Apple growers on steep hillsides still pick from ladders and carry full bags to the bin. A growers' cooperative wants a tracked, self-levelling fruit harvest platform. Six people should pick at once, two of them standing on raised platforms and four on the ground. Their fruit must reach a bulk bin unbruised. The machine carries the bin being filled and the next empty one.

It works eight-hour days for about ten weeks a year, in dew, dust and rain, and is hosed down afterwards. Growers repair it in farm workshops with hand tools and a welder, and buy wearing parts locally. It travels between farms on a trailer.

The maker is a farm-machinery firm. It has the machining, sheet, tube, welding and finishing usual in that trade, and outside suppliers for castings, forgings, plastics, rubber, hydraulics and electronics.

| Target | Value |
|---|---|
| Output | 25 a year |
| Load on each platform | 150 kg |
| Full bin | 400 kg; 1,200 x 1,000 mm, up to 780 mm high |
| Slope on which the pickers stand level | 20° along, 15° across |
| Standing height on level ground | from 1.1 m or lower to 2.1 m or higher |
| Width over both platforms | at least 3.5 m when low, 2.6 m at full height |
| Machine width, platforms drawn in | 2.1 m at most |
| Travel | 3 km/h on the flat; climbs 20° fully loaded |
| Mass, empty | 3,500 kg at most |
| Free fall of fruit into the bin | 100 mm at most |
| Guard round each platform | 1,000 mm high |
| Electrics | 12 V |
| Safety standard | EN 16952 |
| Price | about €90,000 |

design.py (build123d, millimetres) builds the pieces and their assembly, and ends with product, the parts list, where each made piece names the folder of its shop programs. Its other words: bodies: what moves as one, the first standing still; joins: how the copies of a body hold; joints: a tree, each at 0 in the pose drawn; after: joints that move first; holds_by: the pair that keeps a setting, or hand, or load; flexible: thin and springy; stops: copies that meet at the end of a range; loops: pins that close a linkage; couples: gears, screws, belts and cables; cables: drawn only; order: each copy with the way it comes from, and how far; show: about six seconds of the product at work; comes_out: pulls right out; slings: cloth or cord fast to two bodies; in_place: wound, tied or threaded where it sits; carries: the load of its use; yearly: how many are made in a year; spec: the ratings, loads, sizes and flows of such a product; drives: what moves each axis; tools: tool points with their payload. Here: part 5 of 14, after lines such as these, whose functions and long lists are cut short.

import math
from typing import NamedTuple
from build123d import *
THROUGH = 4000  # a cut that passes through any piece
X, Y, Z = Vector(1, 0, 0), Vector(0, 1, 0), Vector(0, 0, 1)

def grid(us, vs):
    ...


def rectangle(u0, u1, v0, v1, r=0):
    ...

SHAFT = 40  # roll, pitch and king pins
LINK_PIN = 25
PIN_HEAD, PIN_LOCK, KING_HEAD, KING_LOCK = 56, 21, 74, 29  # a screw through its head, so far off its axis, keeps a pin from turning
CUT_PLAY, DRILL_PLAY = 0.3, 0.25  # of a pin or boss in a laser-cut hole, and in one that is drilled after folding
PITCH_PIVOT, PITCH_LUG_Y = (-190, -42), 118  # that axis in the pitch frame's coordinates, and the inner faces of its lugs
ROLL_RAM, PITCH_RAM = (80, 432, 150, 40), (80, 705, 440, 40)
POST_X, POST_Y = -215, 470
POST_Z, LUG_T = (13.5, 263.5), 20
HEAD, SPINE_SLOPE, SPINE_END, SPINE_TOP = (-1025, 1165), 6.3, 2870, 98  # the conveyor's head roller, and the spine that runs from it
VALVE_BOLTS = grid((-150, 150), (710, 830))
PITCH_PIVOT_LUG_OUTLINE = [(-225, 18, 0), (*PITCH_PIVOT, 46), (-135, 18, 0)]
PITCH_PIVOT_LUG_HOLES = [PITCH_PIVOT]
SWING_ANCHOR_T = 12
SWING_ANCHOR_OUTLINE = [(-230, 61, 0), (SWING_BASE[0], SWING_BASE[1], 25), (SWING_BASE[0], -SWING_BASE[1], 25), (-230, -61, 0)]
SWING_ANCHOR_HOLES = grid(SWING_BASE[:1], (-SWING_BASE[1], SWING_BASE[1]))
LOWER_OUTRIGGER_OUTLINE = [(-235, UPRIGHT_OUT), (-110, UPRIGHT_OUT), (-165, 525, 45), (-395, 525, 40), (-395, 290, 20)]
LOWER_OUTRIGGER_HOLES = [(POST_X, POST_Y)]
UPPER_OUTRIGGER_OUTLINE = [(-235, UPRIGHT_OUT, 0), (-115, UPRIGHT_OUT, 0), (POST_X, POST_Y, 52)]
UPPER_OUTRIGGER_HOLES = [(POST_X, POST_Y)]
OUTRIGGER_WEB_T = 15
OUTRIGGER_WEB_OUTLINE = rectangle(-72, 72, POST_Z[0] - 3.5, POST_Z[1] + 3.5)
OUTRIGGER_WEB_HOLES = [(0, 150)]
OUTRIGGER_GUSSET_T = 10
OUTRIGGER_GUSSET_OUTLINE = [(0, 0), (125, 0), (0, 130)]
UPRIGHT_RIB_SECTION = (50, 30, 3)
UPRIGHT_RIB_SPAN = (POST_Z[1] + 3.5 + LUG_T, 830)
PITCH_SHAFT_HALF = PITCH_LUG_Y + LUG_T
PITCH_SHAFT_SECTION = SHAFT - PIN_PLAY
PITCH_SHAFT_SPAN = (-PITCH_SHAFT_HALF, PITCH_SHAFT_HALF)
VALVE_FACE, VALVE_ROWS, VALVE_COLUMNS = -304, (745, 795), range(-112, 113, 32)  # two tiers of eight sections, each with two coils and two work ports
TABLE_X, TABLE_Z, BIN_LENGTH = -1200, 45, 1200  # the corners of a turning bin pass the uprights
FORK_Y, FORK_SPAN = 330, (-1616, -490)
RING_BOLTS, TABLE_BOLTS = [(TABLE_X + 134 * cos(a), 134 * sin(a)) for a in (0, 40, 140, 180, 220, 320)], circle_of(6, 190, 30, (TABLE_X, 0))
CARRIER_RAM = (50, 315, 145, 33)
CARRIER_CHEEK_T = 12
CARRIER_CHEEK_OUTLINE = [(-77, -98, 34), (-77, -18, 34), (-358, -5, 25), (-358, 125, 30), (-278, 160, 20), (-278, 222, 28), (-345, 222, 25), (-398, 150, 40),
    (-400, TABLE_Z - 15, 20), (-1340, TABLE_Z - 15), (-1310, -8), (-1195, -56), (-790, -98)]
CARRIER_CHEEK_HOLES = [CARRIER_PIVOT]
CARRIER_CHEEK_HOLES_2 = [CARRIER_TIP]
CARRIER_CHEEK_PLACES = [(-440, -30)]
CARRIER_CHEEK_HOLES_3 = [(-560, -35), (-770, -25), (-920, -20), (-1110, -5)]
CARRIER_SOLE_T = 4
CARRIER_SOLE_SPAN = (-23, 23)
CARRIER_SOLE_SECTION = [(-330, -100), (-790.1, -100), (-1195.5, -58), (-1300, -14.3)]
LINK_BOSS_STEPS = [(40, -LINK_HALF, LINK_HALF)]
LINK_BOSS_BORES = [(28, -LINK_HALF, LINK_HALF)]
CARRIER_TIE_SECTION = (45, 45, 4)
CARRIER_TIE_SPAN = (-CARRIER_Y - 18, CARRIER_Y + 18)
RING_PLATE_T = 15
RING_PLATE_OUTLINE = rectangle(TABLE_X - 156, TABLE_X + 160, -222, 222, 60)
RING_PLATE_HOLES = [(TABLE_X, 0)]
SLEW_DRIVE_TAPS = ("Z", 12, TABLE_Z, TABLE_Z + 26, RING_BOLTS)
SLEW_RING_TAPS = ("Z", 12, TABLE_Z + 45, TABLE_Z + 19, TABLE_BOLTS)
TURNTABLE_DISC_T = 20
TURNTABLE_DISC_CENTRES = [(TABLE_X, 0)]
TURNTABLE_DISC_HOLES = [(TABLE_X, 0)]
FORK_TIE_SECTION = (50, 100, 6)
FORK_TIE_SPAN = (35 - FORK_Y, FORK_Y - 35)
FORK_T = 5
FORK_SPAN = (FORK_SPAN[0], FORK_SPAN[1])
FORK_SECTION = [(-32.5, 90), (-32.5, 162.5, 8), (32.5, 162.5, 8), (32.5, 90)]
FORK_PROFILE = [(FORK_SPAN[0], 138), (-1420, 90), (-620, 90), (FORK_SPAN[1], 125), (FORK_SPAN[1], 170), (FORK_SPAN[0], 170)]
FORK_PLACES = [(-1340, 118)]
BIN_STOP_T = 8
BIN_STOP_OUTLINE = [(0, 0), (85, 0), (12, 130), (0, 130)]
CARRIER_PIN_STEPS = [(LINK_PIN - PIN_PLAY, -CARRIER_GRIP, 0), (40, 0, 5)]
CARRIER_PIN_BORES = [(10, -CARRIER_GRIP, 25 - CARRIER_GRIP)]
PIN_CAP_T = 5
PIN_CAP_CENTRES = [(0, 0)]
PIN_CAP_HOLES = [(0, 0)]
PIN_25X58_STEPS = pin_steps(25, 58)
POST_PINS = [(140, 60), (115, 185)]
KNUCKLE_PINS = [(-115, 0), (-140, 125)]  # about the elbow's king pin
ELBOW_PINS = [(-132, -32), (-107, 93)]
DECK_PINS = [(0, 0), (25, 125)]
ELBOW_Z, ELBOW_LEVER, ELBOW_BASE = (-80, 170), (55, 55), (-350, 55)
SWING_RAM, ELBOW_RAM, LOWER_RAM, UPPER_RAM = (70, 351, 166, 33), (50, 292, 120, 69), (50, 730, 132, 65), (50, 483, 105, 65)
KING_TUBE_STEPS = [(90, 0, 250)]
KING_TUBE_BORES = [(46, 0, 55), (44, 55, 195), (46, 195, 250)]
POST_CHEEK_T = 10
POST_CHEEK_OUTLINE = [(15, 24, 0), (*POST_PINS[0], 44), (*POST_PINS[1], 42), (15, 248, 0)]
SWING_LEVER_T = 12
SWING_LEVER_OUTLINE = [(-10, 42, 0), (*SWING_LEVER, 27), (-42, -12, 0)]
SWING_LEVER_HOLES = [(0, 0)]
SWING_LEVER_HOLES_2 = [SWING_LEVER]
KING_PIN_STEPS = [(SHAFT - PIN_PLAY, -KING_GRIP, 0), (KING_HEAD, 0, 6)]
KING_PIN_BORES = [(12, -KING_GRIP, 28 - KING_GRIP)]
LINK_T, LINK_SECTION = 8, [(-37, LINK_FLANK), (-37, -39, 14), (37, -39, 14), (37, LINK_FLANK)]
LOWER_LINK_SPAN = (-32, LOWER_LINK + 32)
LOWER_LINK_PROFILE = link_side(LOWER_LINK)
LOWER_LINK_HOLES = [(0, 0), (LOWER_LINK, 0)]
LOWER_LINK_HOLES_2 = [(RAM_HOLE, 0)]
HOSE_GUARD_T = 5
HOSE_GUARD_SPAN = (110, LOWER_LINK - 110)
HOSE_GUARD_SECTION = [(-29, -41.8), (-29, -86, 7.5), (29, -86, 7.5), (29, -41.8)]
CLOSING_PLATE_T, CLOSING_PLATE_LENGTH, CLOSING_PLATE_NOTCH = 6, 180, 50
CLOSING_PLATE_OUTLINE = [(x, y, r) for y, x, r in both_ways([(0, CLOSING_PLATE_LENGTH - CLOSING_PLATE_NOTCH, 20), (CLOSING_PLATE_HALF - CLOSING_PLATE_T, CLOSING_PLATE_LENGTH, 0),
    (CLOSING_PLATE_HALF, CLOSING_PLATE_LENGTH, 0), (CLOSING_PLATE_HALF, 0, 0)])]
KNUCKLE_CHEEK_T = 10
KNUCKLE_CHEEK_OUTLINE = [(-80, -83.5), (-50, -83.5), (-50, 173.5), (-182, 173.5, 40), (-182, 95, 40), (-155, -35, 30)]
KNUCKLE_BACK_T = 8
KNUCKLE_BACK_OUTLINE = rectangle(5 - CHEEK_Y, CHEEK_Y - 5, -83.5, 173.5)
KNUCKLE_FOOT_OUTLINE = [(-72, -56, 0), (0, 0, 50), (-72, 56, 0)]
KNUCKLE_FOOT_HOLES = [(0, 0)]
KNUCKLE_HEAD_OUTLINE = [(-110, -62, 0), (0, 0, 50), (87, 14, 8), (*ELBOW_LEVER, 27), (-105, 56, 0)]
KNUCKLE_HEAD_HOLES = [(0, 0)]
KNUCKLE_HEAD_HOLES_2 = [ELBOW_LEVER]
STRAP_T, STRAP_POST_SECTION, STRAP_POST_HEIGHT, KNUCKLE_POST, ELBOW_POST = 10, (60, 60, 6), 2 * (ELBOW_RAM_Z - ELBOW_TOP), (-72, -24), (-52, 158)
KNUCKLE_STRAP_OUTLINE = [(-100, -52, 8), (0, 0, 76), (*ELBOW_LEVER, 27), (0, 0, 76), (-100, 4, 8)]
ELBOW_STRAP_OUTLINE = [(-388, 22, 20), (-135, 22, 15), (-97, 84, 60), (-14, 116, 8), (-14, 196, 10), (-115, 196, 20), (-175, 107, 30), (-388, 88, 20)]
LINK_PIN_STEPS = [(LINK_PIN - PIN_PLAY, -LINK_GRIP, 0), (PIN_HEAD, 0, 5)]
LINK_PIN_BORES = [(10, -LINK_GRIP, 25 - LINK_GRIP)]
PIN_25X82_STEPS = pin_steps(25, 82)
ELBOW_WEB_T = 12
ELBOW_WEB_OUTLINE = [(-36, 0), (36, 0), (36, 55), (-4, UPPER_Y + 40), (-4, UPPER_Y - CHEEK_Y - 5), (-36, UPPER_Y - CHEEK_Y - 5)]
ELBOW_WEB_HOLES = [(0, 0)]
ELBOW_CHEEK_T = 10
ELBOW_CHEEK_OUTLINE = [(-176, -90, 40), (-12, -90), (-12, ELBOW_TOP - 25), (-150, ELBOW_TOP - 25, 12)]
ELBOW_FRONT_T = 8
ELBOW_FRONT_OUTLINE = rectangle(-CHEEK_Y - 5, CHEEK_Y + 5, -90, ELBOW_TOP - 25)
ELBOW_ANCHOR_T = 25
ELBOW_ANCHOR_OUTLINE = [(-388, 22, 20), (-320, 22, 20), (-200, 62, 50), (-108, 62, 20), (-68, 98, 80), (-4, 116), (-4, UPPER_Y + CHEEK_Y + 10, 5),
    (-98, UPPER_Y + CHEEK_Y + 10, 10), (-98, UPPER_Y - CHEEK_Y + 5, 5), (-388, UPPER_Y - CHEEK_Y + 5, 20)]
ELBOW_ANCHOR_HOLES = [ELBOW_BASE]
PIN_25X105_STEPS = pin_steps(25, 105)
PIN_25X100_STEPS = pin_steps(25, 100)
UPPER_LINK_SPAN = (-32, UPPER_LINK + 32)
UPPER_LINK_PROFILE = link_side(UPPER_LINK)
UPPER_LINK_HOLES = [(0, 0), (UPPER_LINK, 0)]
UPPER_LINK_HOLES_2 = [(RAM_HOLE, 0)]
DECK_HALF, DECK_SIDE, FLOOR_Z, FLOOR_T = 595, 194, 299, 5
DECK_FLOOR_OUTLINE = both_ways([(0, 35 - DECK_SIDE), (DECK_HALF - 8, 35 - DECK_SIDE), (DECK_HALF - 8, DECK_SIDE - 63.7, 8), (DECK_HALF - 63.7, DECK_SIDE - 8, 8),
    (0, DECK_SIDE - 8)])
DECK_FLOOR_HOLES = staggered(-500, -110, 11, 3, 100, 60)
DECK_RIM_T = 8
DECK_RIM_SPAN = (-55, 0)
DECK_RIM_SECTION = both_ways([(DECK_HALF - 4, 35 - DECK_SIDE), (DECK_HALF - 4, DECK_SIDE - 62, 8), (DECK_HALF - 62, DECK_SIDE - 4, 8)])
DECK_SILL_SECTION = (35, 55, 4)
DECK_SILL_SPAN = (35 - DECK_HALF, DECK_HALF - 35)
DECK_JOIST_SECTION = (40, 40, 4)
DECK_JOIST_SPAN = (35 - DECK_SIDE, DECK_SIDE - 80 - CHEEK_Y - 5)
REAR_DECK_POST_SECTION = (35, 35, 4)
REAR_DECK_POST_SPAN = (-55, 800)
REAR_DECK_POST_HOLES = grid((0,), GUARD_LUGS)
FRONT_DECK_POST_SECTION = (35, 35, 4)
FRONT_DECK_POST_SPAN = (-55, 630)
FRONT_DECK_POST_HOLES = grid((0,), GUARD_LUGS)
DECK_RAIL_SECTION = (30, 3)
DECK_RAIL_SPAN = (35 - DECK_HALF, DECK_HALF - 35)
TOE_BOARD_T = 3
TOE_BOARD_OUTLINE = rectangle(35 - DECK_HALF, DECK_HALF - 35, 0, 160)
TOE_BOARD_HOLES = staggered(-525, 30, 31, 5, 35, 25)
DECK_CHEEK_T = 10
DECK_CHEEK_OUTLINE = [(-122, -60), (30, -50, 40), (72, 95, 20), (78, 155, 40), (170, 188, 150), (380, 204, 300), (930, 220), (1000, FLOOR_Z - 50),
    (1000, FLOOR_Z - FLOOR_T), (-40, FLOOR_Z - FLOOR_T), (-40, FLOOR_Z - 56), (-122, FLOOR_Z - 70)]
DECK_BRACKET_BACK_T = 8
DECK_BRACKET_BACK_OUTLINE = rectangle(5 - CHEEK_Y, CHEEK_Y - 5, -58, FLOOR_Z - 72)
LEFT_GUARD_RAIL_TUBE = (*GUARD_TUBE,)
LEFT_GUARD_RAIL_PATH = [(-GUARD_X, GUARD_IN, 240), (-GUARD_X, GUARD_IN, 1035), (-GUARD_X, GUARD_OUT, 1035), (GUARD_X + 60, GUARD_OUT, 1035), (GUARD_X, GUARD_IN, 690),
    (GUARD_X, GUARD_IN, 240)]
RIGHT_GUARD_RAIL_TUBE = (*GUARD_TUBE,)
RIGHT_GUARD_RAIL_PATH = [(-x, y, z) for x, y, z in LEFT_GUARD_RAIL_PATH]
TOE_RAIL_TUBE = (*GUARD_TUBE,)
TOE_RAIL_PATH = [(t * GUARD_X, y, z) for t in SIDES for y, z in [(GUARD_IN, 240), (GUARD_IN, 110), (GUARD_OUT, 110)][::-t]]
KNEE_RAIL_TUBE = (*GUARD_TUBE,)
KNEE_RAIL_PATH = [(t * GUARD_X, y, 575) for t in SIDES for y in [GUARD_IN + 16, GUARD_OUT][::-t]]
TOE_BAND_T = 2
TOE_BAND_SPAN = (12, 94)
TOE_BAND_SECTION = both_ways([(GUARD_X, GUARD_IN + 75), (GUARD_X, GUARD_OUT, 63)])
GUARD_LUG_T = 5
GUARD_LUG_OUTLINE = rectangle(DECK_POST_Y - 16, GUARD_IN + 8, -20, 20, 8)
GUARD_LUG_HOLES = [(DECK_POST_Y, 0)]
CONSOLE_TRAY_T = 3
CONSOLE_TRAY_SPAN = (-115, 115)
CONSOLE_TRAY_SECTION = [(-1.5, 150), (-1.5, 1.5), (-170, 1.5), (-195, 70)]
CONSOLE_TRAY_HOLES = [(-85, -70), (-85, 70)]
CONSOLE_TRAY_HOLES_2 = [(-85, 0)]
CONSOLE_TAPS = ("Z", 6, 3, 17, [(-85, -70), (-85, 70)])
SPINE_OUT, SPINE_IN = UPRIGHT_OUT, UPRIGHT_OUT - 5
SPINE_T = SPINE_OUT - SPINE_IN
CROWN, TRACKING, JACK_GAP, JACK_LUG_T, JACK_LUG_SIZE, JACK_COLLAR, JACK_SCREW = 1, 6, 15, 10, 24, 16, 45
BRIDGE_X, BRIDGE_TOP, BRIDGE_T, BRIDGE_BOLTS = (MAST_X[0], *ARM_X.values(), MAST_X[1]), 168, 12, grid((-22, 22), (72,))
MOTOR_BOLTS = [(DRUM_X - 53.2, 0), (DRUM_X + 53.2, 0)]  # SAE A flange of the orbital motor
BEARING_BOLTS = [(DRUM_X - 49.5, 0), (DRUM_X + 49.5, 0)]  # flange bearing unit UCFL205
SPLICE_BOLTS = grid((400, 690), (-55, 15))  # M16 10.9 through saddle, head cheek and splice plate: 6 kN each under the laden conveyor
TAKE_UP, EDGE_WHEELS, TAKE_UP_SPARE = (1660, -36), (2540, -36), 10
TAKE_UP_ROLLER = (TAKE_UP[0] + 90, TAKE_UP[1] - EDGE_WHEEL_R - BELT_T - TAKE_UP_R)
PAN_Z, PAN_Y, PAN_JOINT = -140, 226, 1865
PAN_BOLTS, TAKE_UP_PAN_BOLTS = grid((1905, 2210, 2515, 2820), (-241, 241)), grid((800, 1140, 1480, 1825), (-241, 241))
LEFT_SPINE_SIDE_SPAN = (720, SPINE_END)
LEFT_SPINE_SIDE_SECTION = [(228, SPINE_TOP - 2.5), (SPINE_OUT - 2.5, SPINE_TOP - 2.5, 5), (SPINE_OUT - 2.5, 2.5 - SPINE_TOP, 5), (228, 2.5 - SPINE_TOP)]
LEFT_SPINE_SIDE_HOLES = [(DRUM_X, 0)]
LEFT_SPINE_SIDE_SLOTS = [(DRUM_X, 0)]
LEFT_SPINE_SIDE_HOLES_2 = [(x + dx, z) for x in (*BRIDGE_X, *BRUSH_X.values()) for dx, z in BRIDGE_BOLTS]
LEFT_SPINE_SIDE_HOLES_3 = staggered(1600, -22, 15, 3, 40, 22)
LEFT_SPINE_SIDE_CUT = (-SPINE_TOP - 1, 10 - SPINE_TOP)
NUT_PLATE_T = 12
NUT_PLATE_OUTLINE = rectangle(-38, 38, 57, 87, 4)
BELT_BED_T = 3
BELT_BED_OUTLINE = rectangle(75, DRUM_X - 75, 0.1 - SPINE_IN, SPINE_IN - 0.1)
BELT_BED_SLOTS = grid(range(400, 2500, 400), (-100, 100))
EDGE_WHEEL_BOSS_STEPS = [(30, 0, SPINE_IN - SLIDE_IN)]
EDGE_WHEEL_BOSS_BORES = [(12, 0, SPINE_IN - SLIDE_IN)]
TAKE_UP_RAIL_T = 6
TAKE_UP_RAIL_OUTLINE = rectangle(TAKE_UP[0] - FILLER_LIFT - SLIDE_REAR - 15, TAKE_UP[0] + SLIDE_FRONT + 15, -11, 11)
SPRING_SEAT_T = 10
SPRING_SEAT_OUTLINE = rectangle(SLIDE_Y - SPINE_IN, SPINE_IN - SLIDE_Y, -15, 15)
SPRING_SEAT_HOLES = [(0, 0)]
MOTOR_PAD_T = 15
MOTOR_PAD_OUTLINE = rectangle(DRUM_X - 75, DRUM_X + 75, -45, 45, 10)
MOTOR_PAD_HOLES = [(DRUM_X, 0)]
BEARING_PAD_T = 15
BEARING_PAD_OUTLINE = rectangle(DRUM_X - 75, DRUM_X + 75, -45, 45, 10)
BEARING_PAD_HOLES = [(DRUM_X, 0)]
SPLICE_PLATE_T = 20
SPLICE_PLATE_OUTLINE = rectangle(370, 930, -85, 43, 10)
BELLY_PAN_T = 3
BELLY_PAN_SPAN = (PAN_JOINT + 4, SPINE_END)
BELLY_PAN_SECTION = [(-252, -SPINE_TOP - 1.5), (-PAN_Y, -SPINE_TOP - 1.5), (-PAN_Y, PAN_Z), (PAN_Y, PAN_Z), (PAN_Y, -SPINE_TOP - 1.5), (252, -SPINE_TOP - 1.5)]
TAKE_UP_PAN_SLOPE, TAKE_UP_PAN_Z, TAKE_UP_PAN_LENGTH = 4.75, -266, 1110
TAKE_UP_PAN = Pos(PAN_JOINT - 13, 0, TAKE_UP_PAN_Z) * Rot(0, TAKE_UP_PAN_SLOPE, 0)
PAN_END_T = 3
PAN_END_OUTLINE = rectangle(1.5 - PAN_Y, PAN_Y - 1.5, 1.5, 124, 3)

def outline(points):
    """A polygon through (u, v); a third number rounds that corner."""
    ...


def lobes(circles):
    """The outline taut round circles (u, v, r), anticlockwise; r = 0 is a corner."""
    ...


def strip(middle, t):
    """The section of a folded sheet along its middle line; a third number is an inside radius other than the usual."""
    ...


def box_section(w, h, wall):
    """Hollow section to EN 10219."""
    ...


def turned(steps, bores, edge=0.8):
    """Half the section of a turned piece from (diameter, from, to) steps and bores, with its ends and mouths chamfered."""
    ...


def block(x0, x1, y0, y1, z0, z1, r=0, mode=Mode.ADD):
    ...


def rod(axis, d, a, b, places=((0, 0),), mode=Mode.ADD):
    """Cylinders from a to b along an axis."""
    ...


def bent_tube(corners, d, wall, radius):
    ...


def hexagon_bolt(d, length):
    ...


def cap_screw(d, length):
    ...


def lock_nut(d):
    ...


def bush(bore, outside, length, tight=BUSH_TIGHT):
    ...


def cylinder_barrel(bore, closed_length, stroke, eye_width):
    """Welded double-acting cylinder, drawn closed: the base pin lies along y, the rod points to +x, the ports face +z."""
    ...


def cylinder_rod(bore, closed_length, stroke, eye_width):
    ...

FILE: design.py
def make_pitch_pivot_lug():
    """Hangs under the lowest frame tie, and holds the pitch shaft."""
    with BuildPart() as part:
        with BuildSketch(Plane.XZ):
            add(lobes(PITCH_PIVOT_LUG_OUTLINE))
            with Locations(*PITCH_PIVOT_LUG_HOLES):
                Circle((SHAFT + CUT_PLAY) / 2, mode=Mode.SUBTRACT)
        extrude(amount=LUG_T / 2, both=True)
        rod("Z", 10, PITCH_PIVOT[1] - 2 * SHAFT, PITCH_PIVOT[1], [(PITCH_PIVOT[0], 0)], Mode.SUBTRACT)
    return part.part


def make_swing_anchor():
    """Holds the bases of both swing cylinders."""
    with BuildPart() as part:
        with BuildSketch(Plane.XY):
            add(lobes(SWING_ANCHOR_OUTLINE))
            with Locations(*SWING_ANCHOR_HOLES):
                Circle((LINK_PIN + CUT_PLAY) / 2, mode=Mode.SUBTRACT)
        extrude(amount=SWING_ANCHOR_T / 2, both=True)
    return part.part


def make_lower_outrigger():
    """Carries a lift post, and shields its cylinder."""
    with BuildPart() as part:
        with BuildSketch(Plane.XY):
            add(outline(LOWER_OUTRIGGER_OUTLINE))
            with Locations(*LOWER_OUTRIGGER_HOLES):
                Circle((SHAFT + CUT_PLAY) / 2, mode=Mode.SUBTRACT)
        extrude(amount=LUG_T / 2, both=True)
    return part.part


def make_upper_outrigger():
    with BuildPart() as part:
        with BuildSketch(Plane.XY):
            add(lobes(UPPER_OUTRIGGER_OUTLINE))
            with Locations(*UPPER_OUTRIGGER_HOLES):
                Circle((SHAFT + CUT_PLAY) / 2, mode=Mode.SUBTRACT)
            with Locations((POST_X + KING_LOCK, POST_Y)):
                Circle(8 / 2, mode=Mode.SUBTRACT)
        extrude(amount=LUG_T / 2, both=True)
    return part.part


def make_outrigger_web():
    with BuildPart() as part:
        with BuildSketch(Plane.YZ):
            add(outline(OUTRIGGER_WEB_OUTLINE))
            with Locations(*OUTRIGGER_WEB_HOLES):
                Circle(70 / 2, mode=Mode.SUBTRACT)
        extrude(amount=OUTRIGGER_WEB_T / 2, both=True)
    return part.part


def make_outrigger_gusset():
    with BuildPart() as part:
        with BuildSketch(Plane.YZ):
            add(outline(OUTRIGGER_GUSSET_OUTLINE))
        extrude(amount=OUTRIGGER_GUSSET_T / 2, both=True)
    return part.part


def make_upright_rib():
    """Stiffens the upright above the outrigger."""
    with BuildPart() as part:
        with BuildSketch(Plane.XY.offset(UPRIGHT_RIB_SPAN[0])):
            add(box_section(*UPRIGHT_RIB_SECTION))
        extrude(amount=UPRIGHT_RIB_SPAN[1] - UPRIGHT_RIB_SPAN[0])
    return part.part


def make_pitch_shaft():
    with BuildPart() as part:
        with BuildSketch(Plane.ZX.offset(PITCH_SHAFT_SPAN[0])):
            Circle(PITCH_SHAFT_SECTION / 2)
        extrude(amount=PITCH_SHAFT_SPAN[1] - PITCH_SHAFT_SPAN[0])
        rod("Y", 12, -PITCH_SHAFT_HALF, 28 - PITCH_SHAFT_HALF, mode=Mode.SUBTRACT)
        rod("Y", 12, PITCH_SHAFT_HALF - 28, PITCH_SHAFT_HALF, mode=Mode.SUBTRACT)
    return part.part


def make_valve_bank():
    with BuildPart() as part:
        block(-202, -194, -170, 170, 695, 845)
        block(-290, -202, -132, 132, 720, 820, 3)
        rod("Z", 28, 665, 875, grid((-235, -270), VALVE_COLUMNS))
        rod("X", 22, VALVE_FACE, -290, grid(VALVE_COLUMNS, [z + dz for z in VALVE_ROWS for dz in (-11.5, 11.5)]))
        rod("X", 9, -202, -194, VALVE_BOLTS, mode=Mode.SUBTRACT)
    return part.part


def make_controller():
    with BuildPart() as part:
        block(-186, -140, -75, 75, 690, 860, 6)
        block(-186, -181, -102, 102, 750, 790)
        block(-175, -148, -50, 50, 672, 690)  # keyed plugs
        rod("X", 6.6, -186, -181, [(-90, 770), (90, 770)], mode=Mode.SUBTRACT)
    return part.part


def make_inclinometer():
    with BuildPart() as part:
        block(-186, -160, 178, 212, 740, 800, 3)
        block(-186, -181, 162, 228, 760, 780)
        rod("X", 6.6, -186, -181, [(170, 770), (220, 770)], mode=Mode.SUBTRACT)
    return part.part


def make_cap_screw_m6x12():
    return cap_screw(6, 12)


def make_pitch_cylinder_barrel():
    return cylinder_barrel(*PITCH_RAM)


def make_pitch_cylinder_rod():
    return cylinder_rod(*PITCH_RAM)


def make_carrier_cheek():
    """Two of these make a beam of the bin carrier."""
    with BuildPart() as part:
        with BuildSketch(Plane.XZ):
            add(outline(CARRIER_CHEEK_OUTLINE))
            with Locations(*CARRIER_CHEEK_HOLES):
                Circle((40 + CUT_PLAY) / 2, mode=Mode.SUBTRACT)
            with Locations(*CARRIER_CHEEK_HOLES_2):
                Circle((LINK_PIN + CUT_PLAY) / 2, mode=Mode.SUBTRACT)
            with Locations(*CARRIER_CHEEK_PLACES):
                Rectangle(45.2, 45.2, mode=Mode.SUBTRACT)
            with Locations(*CARRIER_CHEEK_HOLES_3):
                Circle(12 / 2, mode=Mode.SUBTRACT)
        extrude(amount=CARRIER_CHEEK_T / 2, both=True)
    return part.part


def make_carrier_sole():
    """Closes a beam underneath."""
    with BuildPart() as part:
        with BuildSketch(Plane.XZ.offset(-CARRIER_SOLE_SPAN[1])):
            add(strip(CARRIER_SOLE_SECTION, CARRIER_SOLE_T))
        extrude(amount=CARRIER_SOLE_SPAN[1] - CARRIER_SOLE_SPAN[0])
    return part.part


def make_link_boss():
    """Bush housing of a lift link or carrier beam."""
    with BuildPart() as part:
        with BuildSketch(Plane.XZ):
            add(turned(LINK_BOSS_STEPS, LINK_BOSS_BORES))
        revolve(axis=Axis.Z)
    return part.part


def make_carrier_tie():
    with BuildPart() as part:
        with BuildSketch(Plane.ZX.offset(CARRIER_TIE_SPAN[0])):
            add(box_section(*CARRIER_TIE_SECTION))
        extrude(amount=CARRIER_TIE_SPAN[1] - CARRIER_TIE_SPAN[0])
    return part.part


def make_ring_plate():
    """Seat of the slewing ring."""
    with BuildPart() as part:
        with BuildSketch(Plane.XY):
            add(outline(RING_PLATE_OUTLINE))
            with Locations(*RING_PLATE_HOLES):
                Circle(140 / 2, mode=Mode.SUBTRACT)
            with Locations(*RING_BOLTS):
                Circle(13.5 / 2, mode=Mode.SUBTRACT)
        extrude(amount=RING_PLATE_T / 2, both=True)
    return part.part


def make_bush_25x28x84():
    return bush(25, 28, 84)


def make_slew_drive():
    with BuildPart() as part:
        rod("Z", 300, TABLE_Z, TABLE_Z + 36, [(TABLE_X, 0)])
        block(TABLE_X + 115, TABLE_X + 220, -90, 90, TABLE_Z, TABLE_Z + 36)
        block(TABLE_X + 165, TABLE_X + 255, -110, 20, -40, TABLE_Z + 36, 8)
        rod("Y", 76, 20, 150, [(TABLE_X + 210, 0)])
        rod("Z", 220.1, TABLE_Z, TABLE_Z + 36, [(TABLE_X, 0)], mode=Mode.SUBTRACT)
        rod("Z", 236.2, TABLE_Z + 13.9, TABLE_Z + 26.1, [(TABLE_X, 0)], mode=Mode.SUBTRACT)
        rod(*SLEW_DRIVE_TAPS, mode=Mode.SUBTRACT)
    return part.part


def make_slew_ring():
    with BuildPart() as part:
        rod("Z", 220, TABLE_Z + 6, TABLE_Z + 45, [(TABLE_X, 0)])
        rod("Z", 236, TABLE_Z + 14, TABLE_Z + 26, [(TABLE_X, 0)])
        rod("Z", 160, TABLE_Z, TABLE_Z + 45, [(TABLE_X, 0)], mode=Mode.SUBTRACT)
        rod(*SLEW_RING_TAPS, mode=Mode.SUBTRACT)
    return part.part


def make_bolt_m12x35():
    return hexagon_bolt(12, 35)


def make_turntable_disc():
    with BuildPart() as part:
        with BuildSketch(Plane.XY):
            with Locations(*TURNTABLE_DISC_CENTRES):
                Circle(340 / 2)
            with Locations(*TURNTABLE_DISC_HOLES):
                Circle(120 / 2, mode=Mode.SUBTRACT)
            with Locations(*TABLE_BOLTS):
                Circle(13.5 / 2, mode=Mode.SUBTRACT)
        extrude(amount=TURNTABLE_DISC_T / 2, both=True)
    return part.part


def make_fork_tie():
    with BuildPart() as part:
        with BuildSketch(Plane.ZX.offset(FORK_TIE_SPAN[0])):
            add(box_section(*FORK_TIE_SECTION))
        extrude(amount=FORK_TIE_SPAN[1] - FORK_TIE_SPAN[0])
    return part.part


def make_fork():
    """Folded tine that tapers toward its tip."""
    with BuildPart() as part:
        with BuildSketch(Plane.YZ.offset(FORK_SPAN[0])):
            add(strip(FORK_SECTION, FORK_T))
        extrude(amount=FORK_SPAN[1] - FORK_SPAN[0])
        with BuildSketch(Plane.XZ):
            add(outline(FORK_PROFILE))
        extrude(amount=THROUGH, both=True, mode=Mode.INTERSECT)
        with BuildSketch(Plane.XZ):
            with Locations(*FORK_PLACES):
                Rectangle(24, 24)
        extrude(amount=THROUGH, both=True, mode=Mode.SUBTRACT)
    return part.part


def make_bin_stop():
    """Centres a bin of 1,200 x 1,000 on the turntable."""
    with BuildPart() as part:
        with BuildSketch(Plane.XZ):
            add(outline(BIN_STOP_OUTLINE))
        extrude(amount=BIN_STOP_T / 2, both=True)
    return part.part


def make_carrier_pin():
    """Headed pin with a tapped end."""
    with BuildPart() as part:
        with BuildSketch(Plane.XZ):
            add(turned(CARRIER_PIN_STEPS, CARRIER_PIN_BORES))
        revolve(axis=Axis.Z)
    return part.part


def make_pin_cap():
    """Keeps a link pin in its cheeks."""
    with BuildPart() as part:
        with BuildSketch(Plane.XY):
            with Locations(*PIN_CAP_CENTRES):
                Circle(48 / 2)
            with Locations(*PIN_CAP_HOLES):
                Circle(11 / 2, mode=Mode.SUBTRACT)
        extrude(amount=PIN_CAP_T / 2, both=True)
    return part.part


def make_carrier_cylinder_barrel():
    return cylinder_barrel(*CARRIER_RAM)


def make_carrier_cylinder_rod():
    return cylinder_rod(*CARRIER_RAM)


def make_pin_25x58():
    """Headed pin with a circlip groove, 25 across, for a grip of 58."""
    with BuildPart() as part:
        with BuildSketch(Plane.XZ):
            add(turned(PIN_25X58_STEPS, []))
        revolve(axis=Axis.Z)
    return part.part


def make_king_tube():
    """Hollow bar with a bush seat at each end."""
    with BuildPart() as part:
        with BuildSketch(Plane.XZ):
            add(turned(KING_TUBE_STEPS, KING_TUBE_BORES))
        revolve(axis=Axis.Z)
    return part.part


def make_post_cheek():
    with BuildPart() as part:
        with BuildSketch(Plane.XZ):
            add(lobes(POST_CHEEK_OUTLINE))
            with Locations(*POST_PINS):
                Circle((LINK_PIN + CUT_PLAY) / 2, mode=Mode.SUBTRACT)
            with Locations(*[(x + PIN_LOCK, z) for x, z in POST_PINS]):
                Circle(6 / 2, mode=Mode.SUBTRACT)
        extrude(amount=POST_CHEEK_T / 2, both=True)
    return part.part


def make_swing_lever():
    with BuildPart() as part:
        with BuildSketch(Plane.XY):
            add(lobes(SWING_LEVER_OUTLINE))
            with Locations(*SWING_LEVER_HOLES):
                Circle(90.2 / 2, mode=Mode.SUBTRACT)
            with Locations(*SWING_LEVER_HOLES_2):
                Circle((LINK_PIN + CUT_PLAY) / 2, mode=Mode.SUBTRACT)
        extrude(amount=SWING_LEVER_T / 2, both=True)
    return part.part


def make_king_pin():
    with BuildPart() as part:
        with BuildSketch(Plane.XZ):
            add(turned(KING_PIN_STEPS, KING_PIN_BORES))
        revolve(axis=Axis.Z)
        rod("Z", 9, 0, 6, [(KING_LOCK, 0)], Mode.SUBTRACT)
    return part.part


def make_swing_cylinder_barrel():
    return cylinder_barrel(*SWING_RAM)


def make_swing_cylinder_rod():
    return cylinder_rod(*SWING_RAM)


def make_lower_link():
    """Folded channel; a pair faces each other, with the cylinder between."""
    with BuildPart() as part:
        with BuildSketch(Plane.YZ.offset(LOWER_LINK_SPAN[0])):
            add(strip(LINK_SECTION, LINK_T))
        extrude(amount=LOWER_LINK_SPAN[1] - LOWER_LINK_SPAN[0])
        with BuildSketch(Plane.XZ):
            add(outline(LOWER_LINK_PROFILE))
        extrude(amount=THROUGH, both=True, mode=Mode.INTERSECT)
        with BuildSketch(Plane.XZ):
            with Locations(*LOWER_LINK_HOLES):
                Circle((40 + DRILL_PLAY) / 2)
            with Locations(*LOWER_LINK_HOLES_2):
                Circle((LINK_PIN + DRILL_PLAY) / 2)
        extrude(amount=THROUGH, both=True, mode=Mode.SUBTRACT)
    return part.part


def make_hose_guard():
    """Carries the hoses. Welded all along, it makes a closed box of the lower link, which takes the twist of a deck that is swung out."""
    with BuildPart() as part:
        with BuildSketch(Plane.YZ.offset(HOSE_GUARD_SPAN[0])):
            add(strip(HOSE_GUARD_SECTION, HOSE_GUARD_T))
        extrude(amount=HOSE_GUARD_SPAN[1] - HOSE_GUARD_SPAN[0])
    return part.part


def make_closing_plate():
    """Welded between a lower link's flanks, it carries the box on from the hose guard to the pin. Its notch eases the change of section."""
    with BuildPart() as part:
        with BuildSketch(Plane.XY):
            add(outline(CLOSING_PLATE_OUTLINE))
        extrude(amount=CLOSING_PLATE_T / 2, both=True)
    return part.part


def make_knuckle_cheek():
    with BuildPart() as part:
        with BuildSketch(Plane.XZ):
            add(outline(KNUCKLE_CHEEK_OUTLINE))
            with Locations(*KNUCKLE_PINS):
                Circle((LINK_PIN + CUT_PLAY) / 2, mode=Mode.SUBTRACT)
            with Locations(*[(x + PIN_LOCK, z) for x, z in KNUCKLE_PINS]):
                Circle(6 / 2, mode=Mode.SUBTRACT)
        extrude(amount=KNUCKLE_CHEEK_T / 2, both=True)
    return part.part


def make_knuckle_back():
    with BuildPart() as part:
        with BuildSketch(Plane.YZ):
            add(outline(KNUCKLE_BACK_OUTLINE))
        extrude(amount=KNUCKLE_BACK_T / 2, both=True)
    return part.part


def make_knuckle_foot():
    with BuildPart() as part:
        with BuildSketch(Plane.XY):
            add(lobes(KNUCKLE_FOOT_OUTLINE))
            with Locations(*KNUCKLE_FOOT_HOLES):
                Circle((SHAFT + CUT_PLAY) / 2, mode=Mode.SUBTRACT)
        extrude(amount=LUG_T / 2, both=True)
    return part.part


def make_knuckle_head():
    """Top plate, with the lever of the elbow cylinder."""
    with BuildPart() as part:
        with BuildSketch(Plane.XY):
            add(lobes(KNUCKLE_HEAD_OUTLINE))
            with Locations(*KNUCKLE_HEAD_HOLES):
                Circle((SHAFT + CUT_PLAY) / 2, mode=Mode.SUBTRACT)
            with Locations(*KNUCKLE_HEAD_HOLES_2):
                Circle((LINK_PIN + CUT_PLAY) / 2, mode=Mode.SUBTRACT)
            with Locations((-KING_LOCK, 0)):
                Circle(8 / 2, mode=Mode.SUBTRACT)
        extrude(amount=LUG_T / 2, both=True)
    return part.part


def make_strap_post():
    with BuildPart() as part:
        with BuildSketch(Plane.XY):
            add(box_section(*STRAP_POST_SECTION))
        extrude(amount=STRAP_POST_HEIGHT)
    return part.part


def make_knuckle_strap():
    """Upper jaw of the elbow cylinder's rod pin; the king pin goes in through it."""
    with BuildPart() as part:
        with BuildSketch(Plane.XY):
            add(lobes(KNUCKLE_STRAP_OUTLINE))
            Circle(KING_HEAD / 2 + 3, mode=Mode.SUBTRACT)
            with Locations(ELBOW_LEVER):
                Circle((LINK_PIN + CUT_PLAY) / 2, mode=Mode.SUBTRACT)
            with Locations(KNUCKLE_POST):  # vents the post
                Circle(12 / 2, mode=Mode.SUBTRACT)
        extrude(amount=STRAP_T / 2, both=True)
    return part.part


def make_elbow_strap():
    """Upper jaw of the elbow cylinder's base pin."""
    with BuildPart() as part:
        with BuildSketch(Plane.XY):
            add(outline(ELBOW_STRAP_OUTLINE))
            with Locations(ELBOW_BASE):
                Circle((LINK_PIN + CUT_PLAY) / 2, mode=Mode.SUBTRACT)
            with Locations(ELBOW_POST):  # vents the post
                Circle(12 / 2, mode=Mode.SUBTRACT)
        extrude(amount=STRAP_T / 2, both=True)
    return part.part


def make_link_pin():
    """Headed pin with a tapped end."""
    with BuildPart() as part:
        with BuildSketch(Plane.XZ):
            add(turned(LINK_PIN_STEPS, LINK_PIN_BORES))
        revolve(axis=Axis.Z)
        rod("Z", 6.6, 0, 5, [(PIN_LOCK, 0)], Mode.SUBTRACT)
    return part.part


def make_lower_lift_cylinder_barrel():
    return cylinder_barrel(*LOWER_RAM)


def make_lower_lift_cylinder_rod():
    return cylinder_rod(*LOWER_RAM)


def make_pin_25x82():
    """Headed pin with a circlip groove, 25 across, for a grip of 82."""
    with BuildPart() as part:
        with BuildSketch(Plane.XZ):
            add(turned(PIN_25X82_STEPS, []))
        revolve(axis=Axis.Z)
    return part.part


def make_elbow_web():
    with BuildPart() as part:
        with BuildSketch(Plane.XY):
            add(outline(ELBOW_WEB_OUTLINE))
            with Locations(*ELBOW_WEB_HOLES):
                Circle(90.2 / 2, mode=Mode.SUBTRACT)
        extrude(amount=ELBOW_WEB_T / 2, both=True)
    return part.part


def make_elbow_cheek():
    with BuildPart() as part:
        with BuildSketch(Plane.XZ):
            add(outline(ELBOW_CHEEK_OUTLINE))
            with Locations(*ELBOW_PINS):
                Circle((LINK_PIN + CUT_PLAY) / 2, mode=Mode.SUBTRACT)
            with Locations(*[(x + PIN_LOCK, z) for x, z in ELBOW_PINS]):
                Circle(6 / 2, mode=Mode.SUBTRACT)
        extrude(amount=ELBOW_CHEEK_T / 2, both=True)
    return part.part


def make_elbow_front():
    with BuildPart() as part:
        with BuildSketch(Plane.YZ):
            add(outline(ELBOW_FRONT_OUTLINE))
        extrude(amount=ELBOW_FRONT_T / 2, both=True)
    return part.part


def make_elbow_anchor():
    """With the elbow strap, it holds the base of the elbow cylinder."""
    with BuildPart() as part:
        with BuildSketch(Plane.XY):
            add(outline(ELBOW_ANCHOR_OUTLINE))
            with Locations(*ELBOW_ANCHOR_HOLES):
                Circle((LINK_PIN + CUT_PLAY) / 2, mode=Mode.SUBTRACT)
        extrude(amount=ELBOW_ANCHOR_T / 2, both=True)
    return part.part


def make_elbow_cylinder_barrel():
    return cylinder_barrel(*ELBOW_RAM)


def make_elbow_cylinder_rod():
    return cylinder_rod(*ELBOW_RAM)


def make_pin_25x105():
    """Headed pin with a circlip groove, 25 across, for a grip of 105."""
    with BuildPart() as part:
        with BuildSketch(Plane.XZ):
            add(turned(PIN_25X105_STEPS, []))
        revolve(axis=Axis.Z)
    return part.part


def make_pin_25x100():
    """Headed pin with a circlip groove, 25 across, for a grip of 100."""
    with BuildPart() as part:
        with BuildSketch(Plane.XZ):
            add(turned(PIN_25X100_STEPS, []))
        revolve(axis=Axis.Z)
    return part.part


def make_upper_link():
    with BuildPart() as part:
        with BuildSketch(Plane.YZ.offset(UPPER_LINK_SPAN[0])):
            add(strip(LINK_SECTION, LINK_T))
        extrude(amount=UPPER_LINK_SPAN[1] - UPPER_LINK_SPAN[0])
        with BuildSketch(Plane.XZ):
            add(outline(UPPER_LINK_PROFILE))
        extrude(amount=THROUGH, both=True, mode=Mode.INTERSECT)
        with BuildSketch(Plane.XZ):
            with Locations(*UPPER_LINK_HOLES):
                Circle((40 + DRILL_PLAY) / 2)
            with Locations(*UPPER_LINK_HOLES_2):
                Circle((LINK_PIN + DRILL_PLAY) / 2)
        extrude(amount=THROUGH, both=True, mode=Mode.SUBTRACT)
    return part.part


def make_deck_floor():
    with BuildPart() as part:
        with BuildSketch(Plane.XY):
            add(outline(DECK_FLOOR_OUTLINE))
            with Locations(*DECK_FLOOR_HOLES):
                Circle(14 / 2, mode=Mode.SUBTRACT)
        extrude(amount=FLOOR_T / 2, both=True)
    return part.part


def make_deck_rim():
    with BuildPart() as part:
        with BuildSketch(Plane.XY.offset(DECK_RIM_SPAN[0])):
            add(strip(DECK_RIM_SECTION, DECK_RIM_T))
        extrude(amount=DECK_RIM_SPAN[1] - DECK_RIM_SPAN[0])
    return part.part


def make_deck_sill():
    with BuildPart() as part:
        with BuildSketch(Plane.YZ.offset(DECK_SILL_SPAN[0])):
            add(box_section(*DECK_SILL_SECTION))
        extrude(amount=DECK_SILL_SPAN[1] - DECK_SILL_SPAN[0])
    return part.part


def make_deck_joist():
    with BuildPart() as part:
        with BuildSketch(Plane.ZX.offset(DECK_JOIST_SPAN[0])):
            add(box_section(*DECK_JOIST_SECTION))
        extrude(amount=DECK_JOIST_SPAN[1] - DECK_JOIST_SPAN[0])
    return part.part


def make_rear_deck_post():
    with BuildPart() as part:
        with BuildSketch(Plane.XY.offset(REAR_DECK_POST_SPAN[0])):
            add(box_section(*REAR_DECK_POST_SECTION))
        extrude(amount=REAR_DECK_POST_SPAN[1] - REAR_DECK_POST_SPAN[0])
        with BuildSketch(Plane.YZ):
            with Locations(*REAR_DECK_POST_HOLES):
                Circle(11 / 2)
        extrude(amount=THROUGH, both=True, mode=Mode.SUBTRACT)
    return part.part


def make_front_deck_post():
    with BuildPart() as part:
        with BuildSketch(Plane.XY.offset(FRONT_DECK_POST_SPAN[0])):
            add(box_section(*FRONT_DECK_POST_SECTION))
        extrude(amount=FRONT_DECK_POST_SPAN[1] - FRONT_DECK_POST_SPAN[0])
        with BuildSketch(Plane.YZ):
            with Locations(*FRONT_DECK_POST_HOLES):
                Circle(11 / 2)
        extrude(amount=THROUGH, both=True, mode=Mode.SUBTRACT)
    return part.part

def make_deck_rail():
    with BuildPart() as part:
        with BuildSketch(Plane.YZ.offset(DECK_RAIL_SPAN[0])):
            Circle(DECK_RAIL_SECTION[0] / 2)
            Circle(DECK_RAIL_SECTION[0] / 2 - DECK_RAIL_SECTION[1], mode=Mode.SUBTRACT)
        extrude(amount=DECK_RAIL_SPAN[1] - DECK_RAIL_SPAN[0])
    return part.part


def make_toe_board():
    """Perforated."""
    with BuildPart() as part:
        with BuildSketch(Plane.XZ):
            add(outline(TOE_BOARD_OUTLINE))
            with Locations(*TOE_BOARD_HOLES):
                Circle(14 / 2, mode=Mode.SUBTRACT)
        extrude(amount=TOE_BOARD_T / 2, both=True)
    return part.part


def make_deck_cheek():
    """Bracket that arches forward under the deck."""
    with BuildPart() as part:
        with BuildSketch(Plane.XZ):
            add(outline(DECK_CHEEK_OUTLINE))
            with Locations(*DECK_PINS):
                Circle((LINK_PIN + CUT_PLAY) / 2, mode=Mode.SUBTRACT)
            with Locations(*[(x + PIN_LOCK, z) for x, z in DECK_PINS]):
                Circle(6 / 2, mode=Mode.SUBTRACT)
        extrude(amount=DECK_CHEEK_T / 2, both=True)
    return part.part


def make_deck_bracket_back():
    with BuildPart() as part:
        with BuildSketch(Plane.YZ):
            add(outline(DECK_BRACKET_BACK_OUTLINE))
        extrude(amount=DECK_BRACKET_BACK_T / 2, both=True)
    return part.part


def make_left_guard_rail():
    """Rises at the rear, runs along the outside and slopes in at the front."""
    with BuildPart() as part:
        bent_tube(LEFT_GUARD_RAIL_PATH, *LEFT_GUARD_RAIL_TUBE)
    return part.part


def make_right_guard_rail():
    with BuildPart() as part:
        bent_tube(RIGHT_GUARD_RAIL_PATH, *RIGHT_GUARD_RAIL_TUBE)
    return part.part


def make_toe_rail():
    with BuildPart() as part:
        bent_tube(TOE_RAIL_PATH, *TOE_RAIL_TUBE)
    return part.part


def make_knee_rail():
    with BuildPart() as part:
        bent_tube(KNEE_RAIL_PATH, *KNEE_RAIL_TUBE)
    return part.part


def make_toe_band():
    with BuildPart() as part:
        with BuildSketch(Plane.XY.offset(TOE_BAND_SPAN[0])):
            add(strip(TOE_BAND_SECTION, TOE_BAND_T))
        extrude(amount=TOE_BAND_SPAN[1] - TOE_BAND_SPAN[0])
    return part.part


def make_guard_lug():
    with BuildPart() as part:
        with BuildSketch(Plane.YZ):
            add(outline(GUARD_LUG_OUTLINE))
            with Locations(*GUARD_LUG_HOLES):
                Circle(11 / 2, mode=Mode.SUBTRACT)
        extrude(amount=GUARD_LUG_T / 2, both=True)
    return part.part


def make_console_tray():
    with BuildPart() as part:
        with BuildSketch(Plane.XZ.offset(-CONSOLE_TRAY_SPAN[1])):
            add(strip(CONSOLE_TRAY_SECTION, CONSOLE_TRAY_T))
        extrude(amount=CONSOLE_TRAY_SPAN[1] - CONSOLE_TRAY_SPAN[0])
        with BuildSketch(Plane.XY):
            with Locations(*CONSOLE_TRAY_HOLES):
                Circle(6.6 / 2)
            with Locations(*CONSOLE_TRAY_HOLES_2):
                Circle(24 / 2)
        extrude(amount=THROUGH, both=True, mode=Mode.SUBTRACT)
    return part.part


def make_bolt_m10x55():
    return hexagon_bolt(10, 55)


def make_nut_m10():
    return lock_nut(10)


def make_console():
    with BuildPart() as part:
        block(-150, -20, -100, 100, 3, 80, 8)
        block(-170, -8, -125, 125, 72, 150, 16)
        for y in (-118, 102):  # guard bars
            extrude(Plane.XZ.offset(-y) * outline([(-160, 140), (-18, 140), (-40, 225, 25), (-138, 225, 25)]), amount=16, dir=Y)
            extrude(Plane.XZ.offset(-y) * outline([(-138, 158), (-40, 158), (-54, 208, 12), (-124, 208, 12)]), amount=16, dir=Y, mode=Mode.SUBTRACT)
        rod("Z", 12, 150, 190, [(-90, -55), (-90, 55)])
        rod("Z", 26, 185, 212, [(-90, -55), (-90, 55)])
        rod("Z", 38, 150, 176, [(-60, 0)])
        rod("Z", 10, 150, 168, grid((-140,), range(-60, 61, 30)))
        rod("Z", 20, -18, 3, [(-85, 0)])  # cable gland
        rod(*CONSOLE_TAPS, mode=Mode.SUBTRACT)
    return part.part


def make_upper_lift_cylinder_barrel():
    return cylinder_barrel(*UPPER_RAM)


def make_upper_lift_cylinder_rod():
    return cylinder_rod(*UPPER_RAM)


def make_left_spine_side():
    """Folded channel with a perforated field."""
    with BuildPart() as part:
        with BuildSketch(Plane.YZ.offset(LEFT_SPINE_SIDE_SPAN[0])):
            add(strip(LEFT_SPINE_SIDE_SECTION, SPINE_T))
        extrude(amount=LEFT_SPINE_SIDE_SPAN[1] - LEFT_SPINE_SIDE_SPAN[0])
        with BuildSketch(Plane.XZ):
            with Locations(*LEFT_SPINE_SIDE_HOLES):
                Circle(83 / 2)
            with Locations(*LEFT_SPINE_SIDE_SLOTS):  # passes the screws of the motor, or of the bearing
                SlotOverall(MOTOR_BOLTS[1][0] - MOTOR_BOLTS[0][0] + 13.5, 13.5)
            with Locations(*LEFT_SPINE_SIDE_HOLES_2):
                Circle(13.5 / 2)
            with Locations(TAKE_UP):  # the take-up's axle goes in here
                Circle(20 / 2)
            with Locations(*LEFT_SPINE_SIDE_HOLES_3):
                Circle(16 / 2)
        extrude(amount=THROUGH, both=True, mode=Mode.SUBTRACT)
        with BuildSketch(Plane.XY.offset(LEFT_SPINE_SIDE_CUT[0])):
            with Locations(*PAN_BOLTS, *TAKE_UP_PAN_BOLTS):
                Circle(5 / 2)
        extrude(amount=LEFT_SPINE_SIDE_CUT[1] - LEFT_SPINE_SIDE_CUT[0], mode=Mode.SUBTRACT)
    return part.part


def make_right_spine_side():
    return mirror(make_left_spine_side(), Plane.XZ)


def make_nut_plate():
    """Takes the bolts of a bridge or brush bracket."""
    with BuildPart() as part:
        with BuildSketch(Plane.XZ):
            add(outline(NUT_PLATE_OUTLINE))
            with Locations(*BRIDGE_BOLTS):
                Circle(12 / 2, mode=Mode.SUBTRACT)
        extrude(amount=NUT_PLATE_T / 2, both=True)
    return part.part


def make_belt_bed():
    """The carrying run slides on it."""
    with BuildPart() as part:
        with BuildSketch(Plane.XY):
            add(outline(BELT_BED_OUTLINE))
            with Locations(*BELT_BED_SLOTS):
                SlotOverall(260, 60, mode=Mode.SUBTRACT)
        extrude(amount=BELT_BED_T / 2, both=True)
    return part.part


def make_edge_wheel_boss():
    with BuildPart() as part:
        with BuildSketch(Plane.XZ):
            add(turned(EDGE_WHEEL_BOSS_STEPS, EDGE_WHEEL_BOSS_BORES))
        revolve(axis=Axis.Z)
    return part.part


def make_take_up_rail():
    """A slide runs between two of these."""
    with BuildPart() as part:
        with BuildSketch(Plane.XY):
            add(outline(TAKE_UP_RAIL_OUTLINE))
        extrude(amount=TAKE_UP_RAIL_T / 2, both=True)
    return part.part


def make_spring_seat():
    """Takes the thrust of a gas spring."""
    with BuildPart() as part:
        with BuildSketch(Plane.YZ):
            add(outline(SPRING_SEAT_OUTLINE))
            with Locations(*SPRING_SEAT_HOLES):
                Circle(10 / 2, mode=Mode.SUBTRACT)
        extrude(amount=SPRING_SEAT_T / 2, both=True)
    return part.part


def make_motor_pad():
    """Takes the screws of the belt's motor."""
    with BuildPart() as part:
        with BuildSketch(Plane.XZ):
            add(outline(MOTOR_PAD_OUTLINE))
            with Locations(*MOTOR_PAD_HOLES):
                Circle(50 / 2, mode=Mode.SUBTRACT)
            with Locations(*MOTOR_BOLTS):
                Circle(12 / 2, mode=Mode.SUBTRACT)
        extrude(amount=MOTOR_PAD_T / 2, both=True)
    return part.part


def make_bearing_pad():
    """Takes the screws of the drum's bearing."""
    with BuildPart() as part:
        with BuildSketch(Plane.XZ):
            add(outline(BEARING_PAD_OUTLINE))
            with Locations(*BEARING_PAD_HOLES):
                Circle(50 / 2, mode=Mode.SUBTRACT)
            with Locations(*BEARING_BOLTS):
                Circle(12 / 2, mode=Mode.SUBTRACT)
        extrude(amount=BEARING_PAD_T / 2, both=True)
    return part.part


def make_splice_plate():
    """Joins the spine to the head."""
    with BuildPart() as part:
        with BuildSketch(Plane.XZ):
            add(outline(SPLICE_PLATE_OUTLINE))
            with Locations(*SPLICE_BOLTS):
                Circle(16 / 2, mode=Mode.SUBTRACT)
        extrude(amount=SPLICE_PLATE_T / 2, both=True)
    return part.part


def make_belly_pan():
    """Shields the return run and the drum; with it off, the drum comes out."""
    with BuildPart() as part:
        with BuildSketch(Plane.YZ.offset(BELLY_PAN_SPAN[0])):
            add(strip(BELLY_PAN_SECTION, BELLY_PAN_T))
        extrude(amount=BELLY_PAN_SPAN[1] - BELLY_PAN_SPAN[0])
        with BuildSketch(Plane.XY):
            with Locations(*PAN_BOLTS):
                Circle(6 / 2)
        extrude(amount=THROUGH, both=True, mode=Mode.SUBTRACT)
    return part.part


def make_take_up_pan():
    """Shields the take-up, and carries its roller."""
    fold = -SPINE_TOP - 2 * BELLY_PAN_T  # where the walls turn into the flanges
    with BuildPart() as part:
        with BuildSketch(Plane(TAKE_UP_PAN * Plane.YZ.location)):
            add(strip([(-PAN_Y, 200), (-PAN_Y, 0), (PAN_Y, 0), (PAN_Y, 200)], BELLY_PAN_T))
        extrude(amount=-TAKE_UP_PAN_LENGTH)
        split(bisect_by=Plane.XY.offset(fold), keep=Keep.BOTTOM)
        rim = part.faces().sort_by(Axis.Z)[-1].bounding_box()
        with BuildSketch(Plane.YZ.offset(rim.min.X)):
            add(strip(BELLY_PAN_SECTION, BELLY_PAN_T))
            add(outline(rectangle(-SPINE_OUT, SPINE_OUT, 2 * PAN_Z, fold)), mode=Mode.SUBTRACT)
        extrude(amount=rim.size.X)
        rod("Z", 6, -SPINE_TOP - BELLY_PAN_T, -SPINE_TOP, TAKE_UP_PAN_BOLTS, Mode.SUBTRACT)
        with BuildSketch(Plane.XZ):
            with Locations(TAKE_UP_ROLLER):
                SlotOverall(11 + 2 * TRACKING, 11)
        extrude(amount=SPINE_OUT, both=True, mode=Mode.SUBTRACT)
    return part.part


def make_pan_end():
    """Closes the step between the two pans."""
    with BuildPart() as part:
        with BuildSketch(Plane.YZ):
            add(outline(PAN_END_OUTLINE))
        extrude(amount=PAN_END_T / 2, both=True)
    return part.part
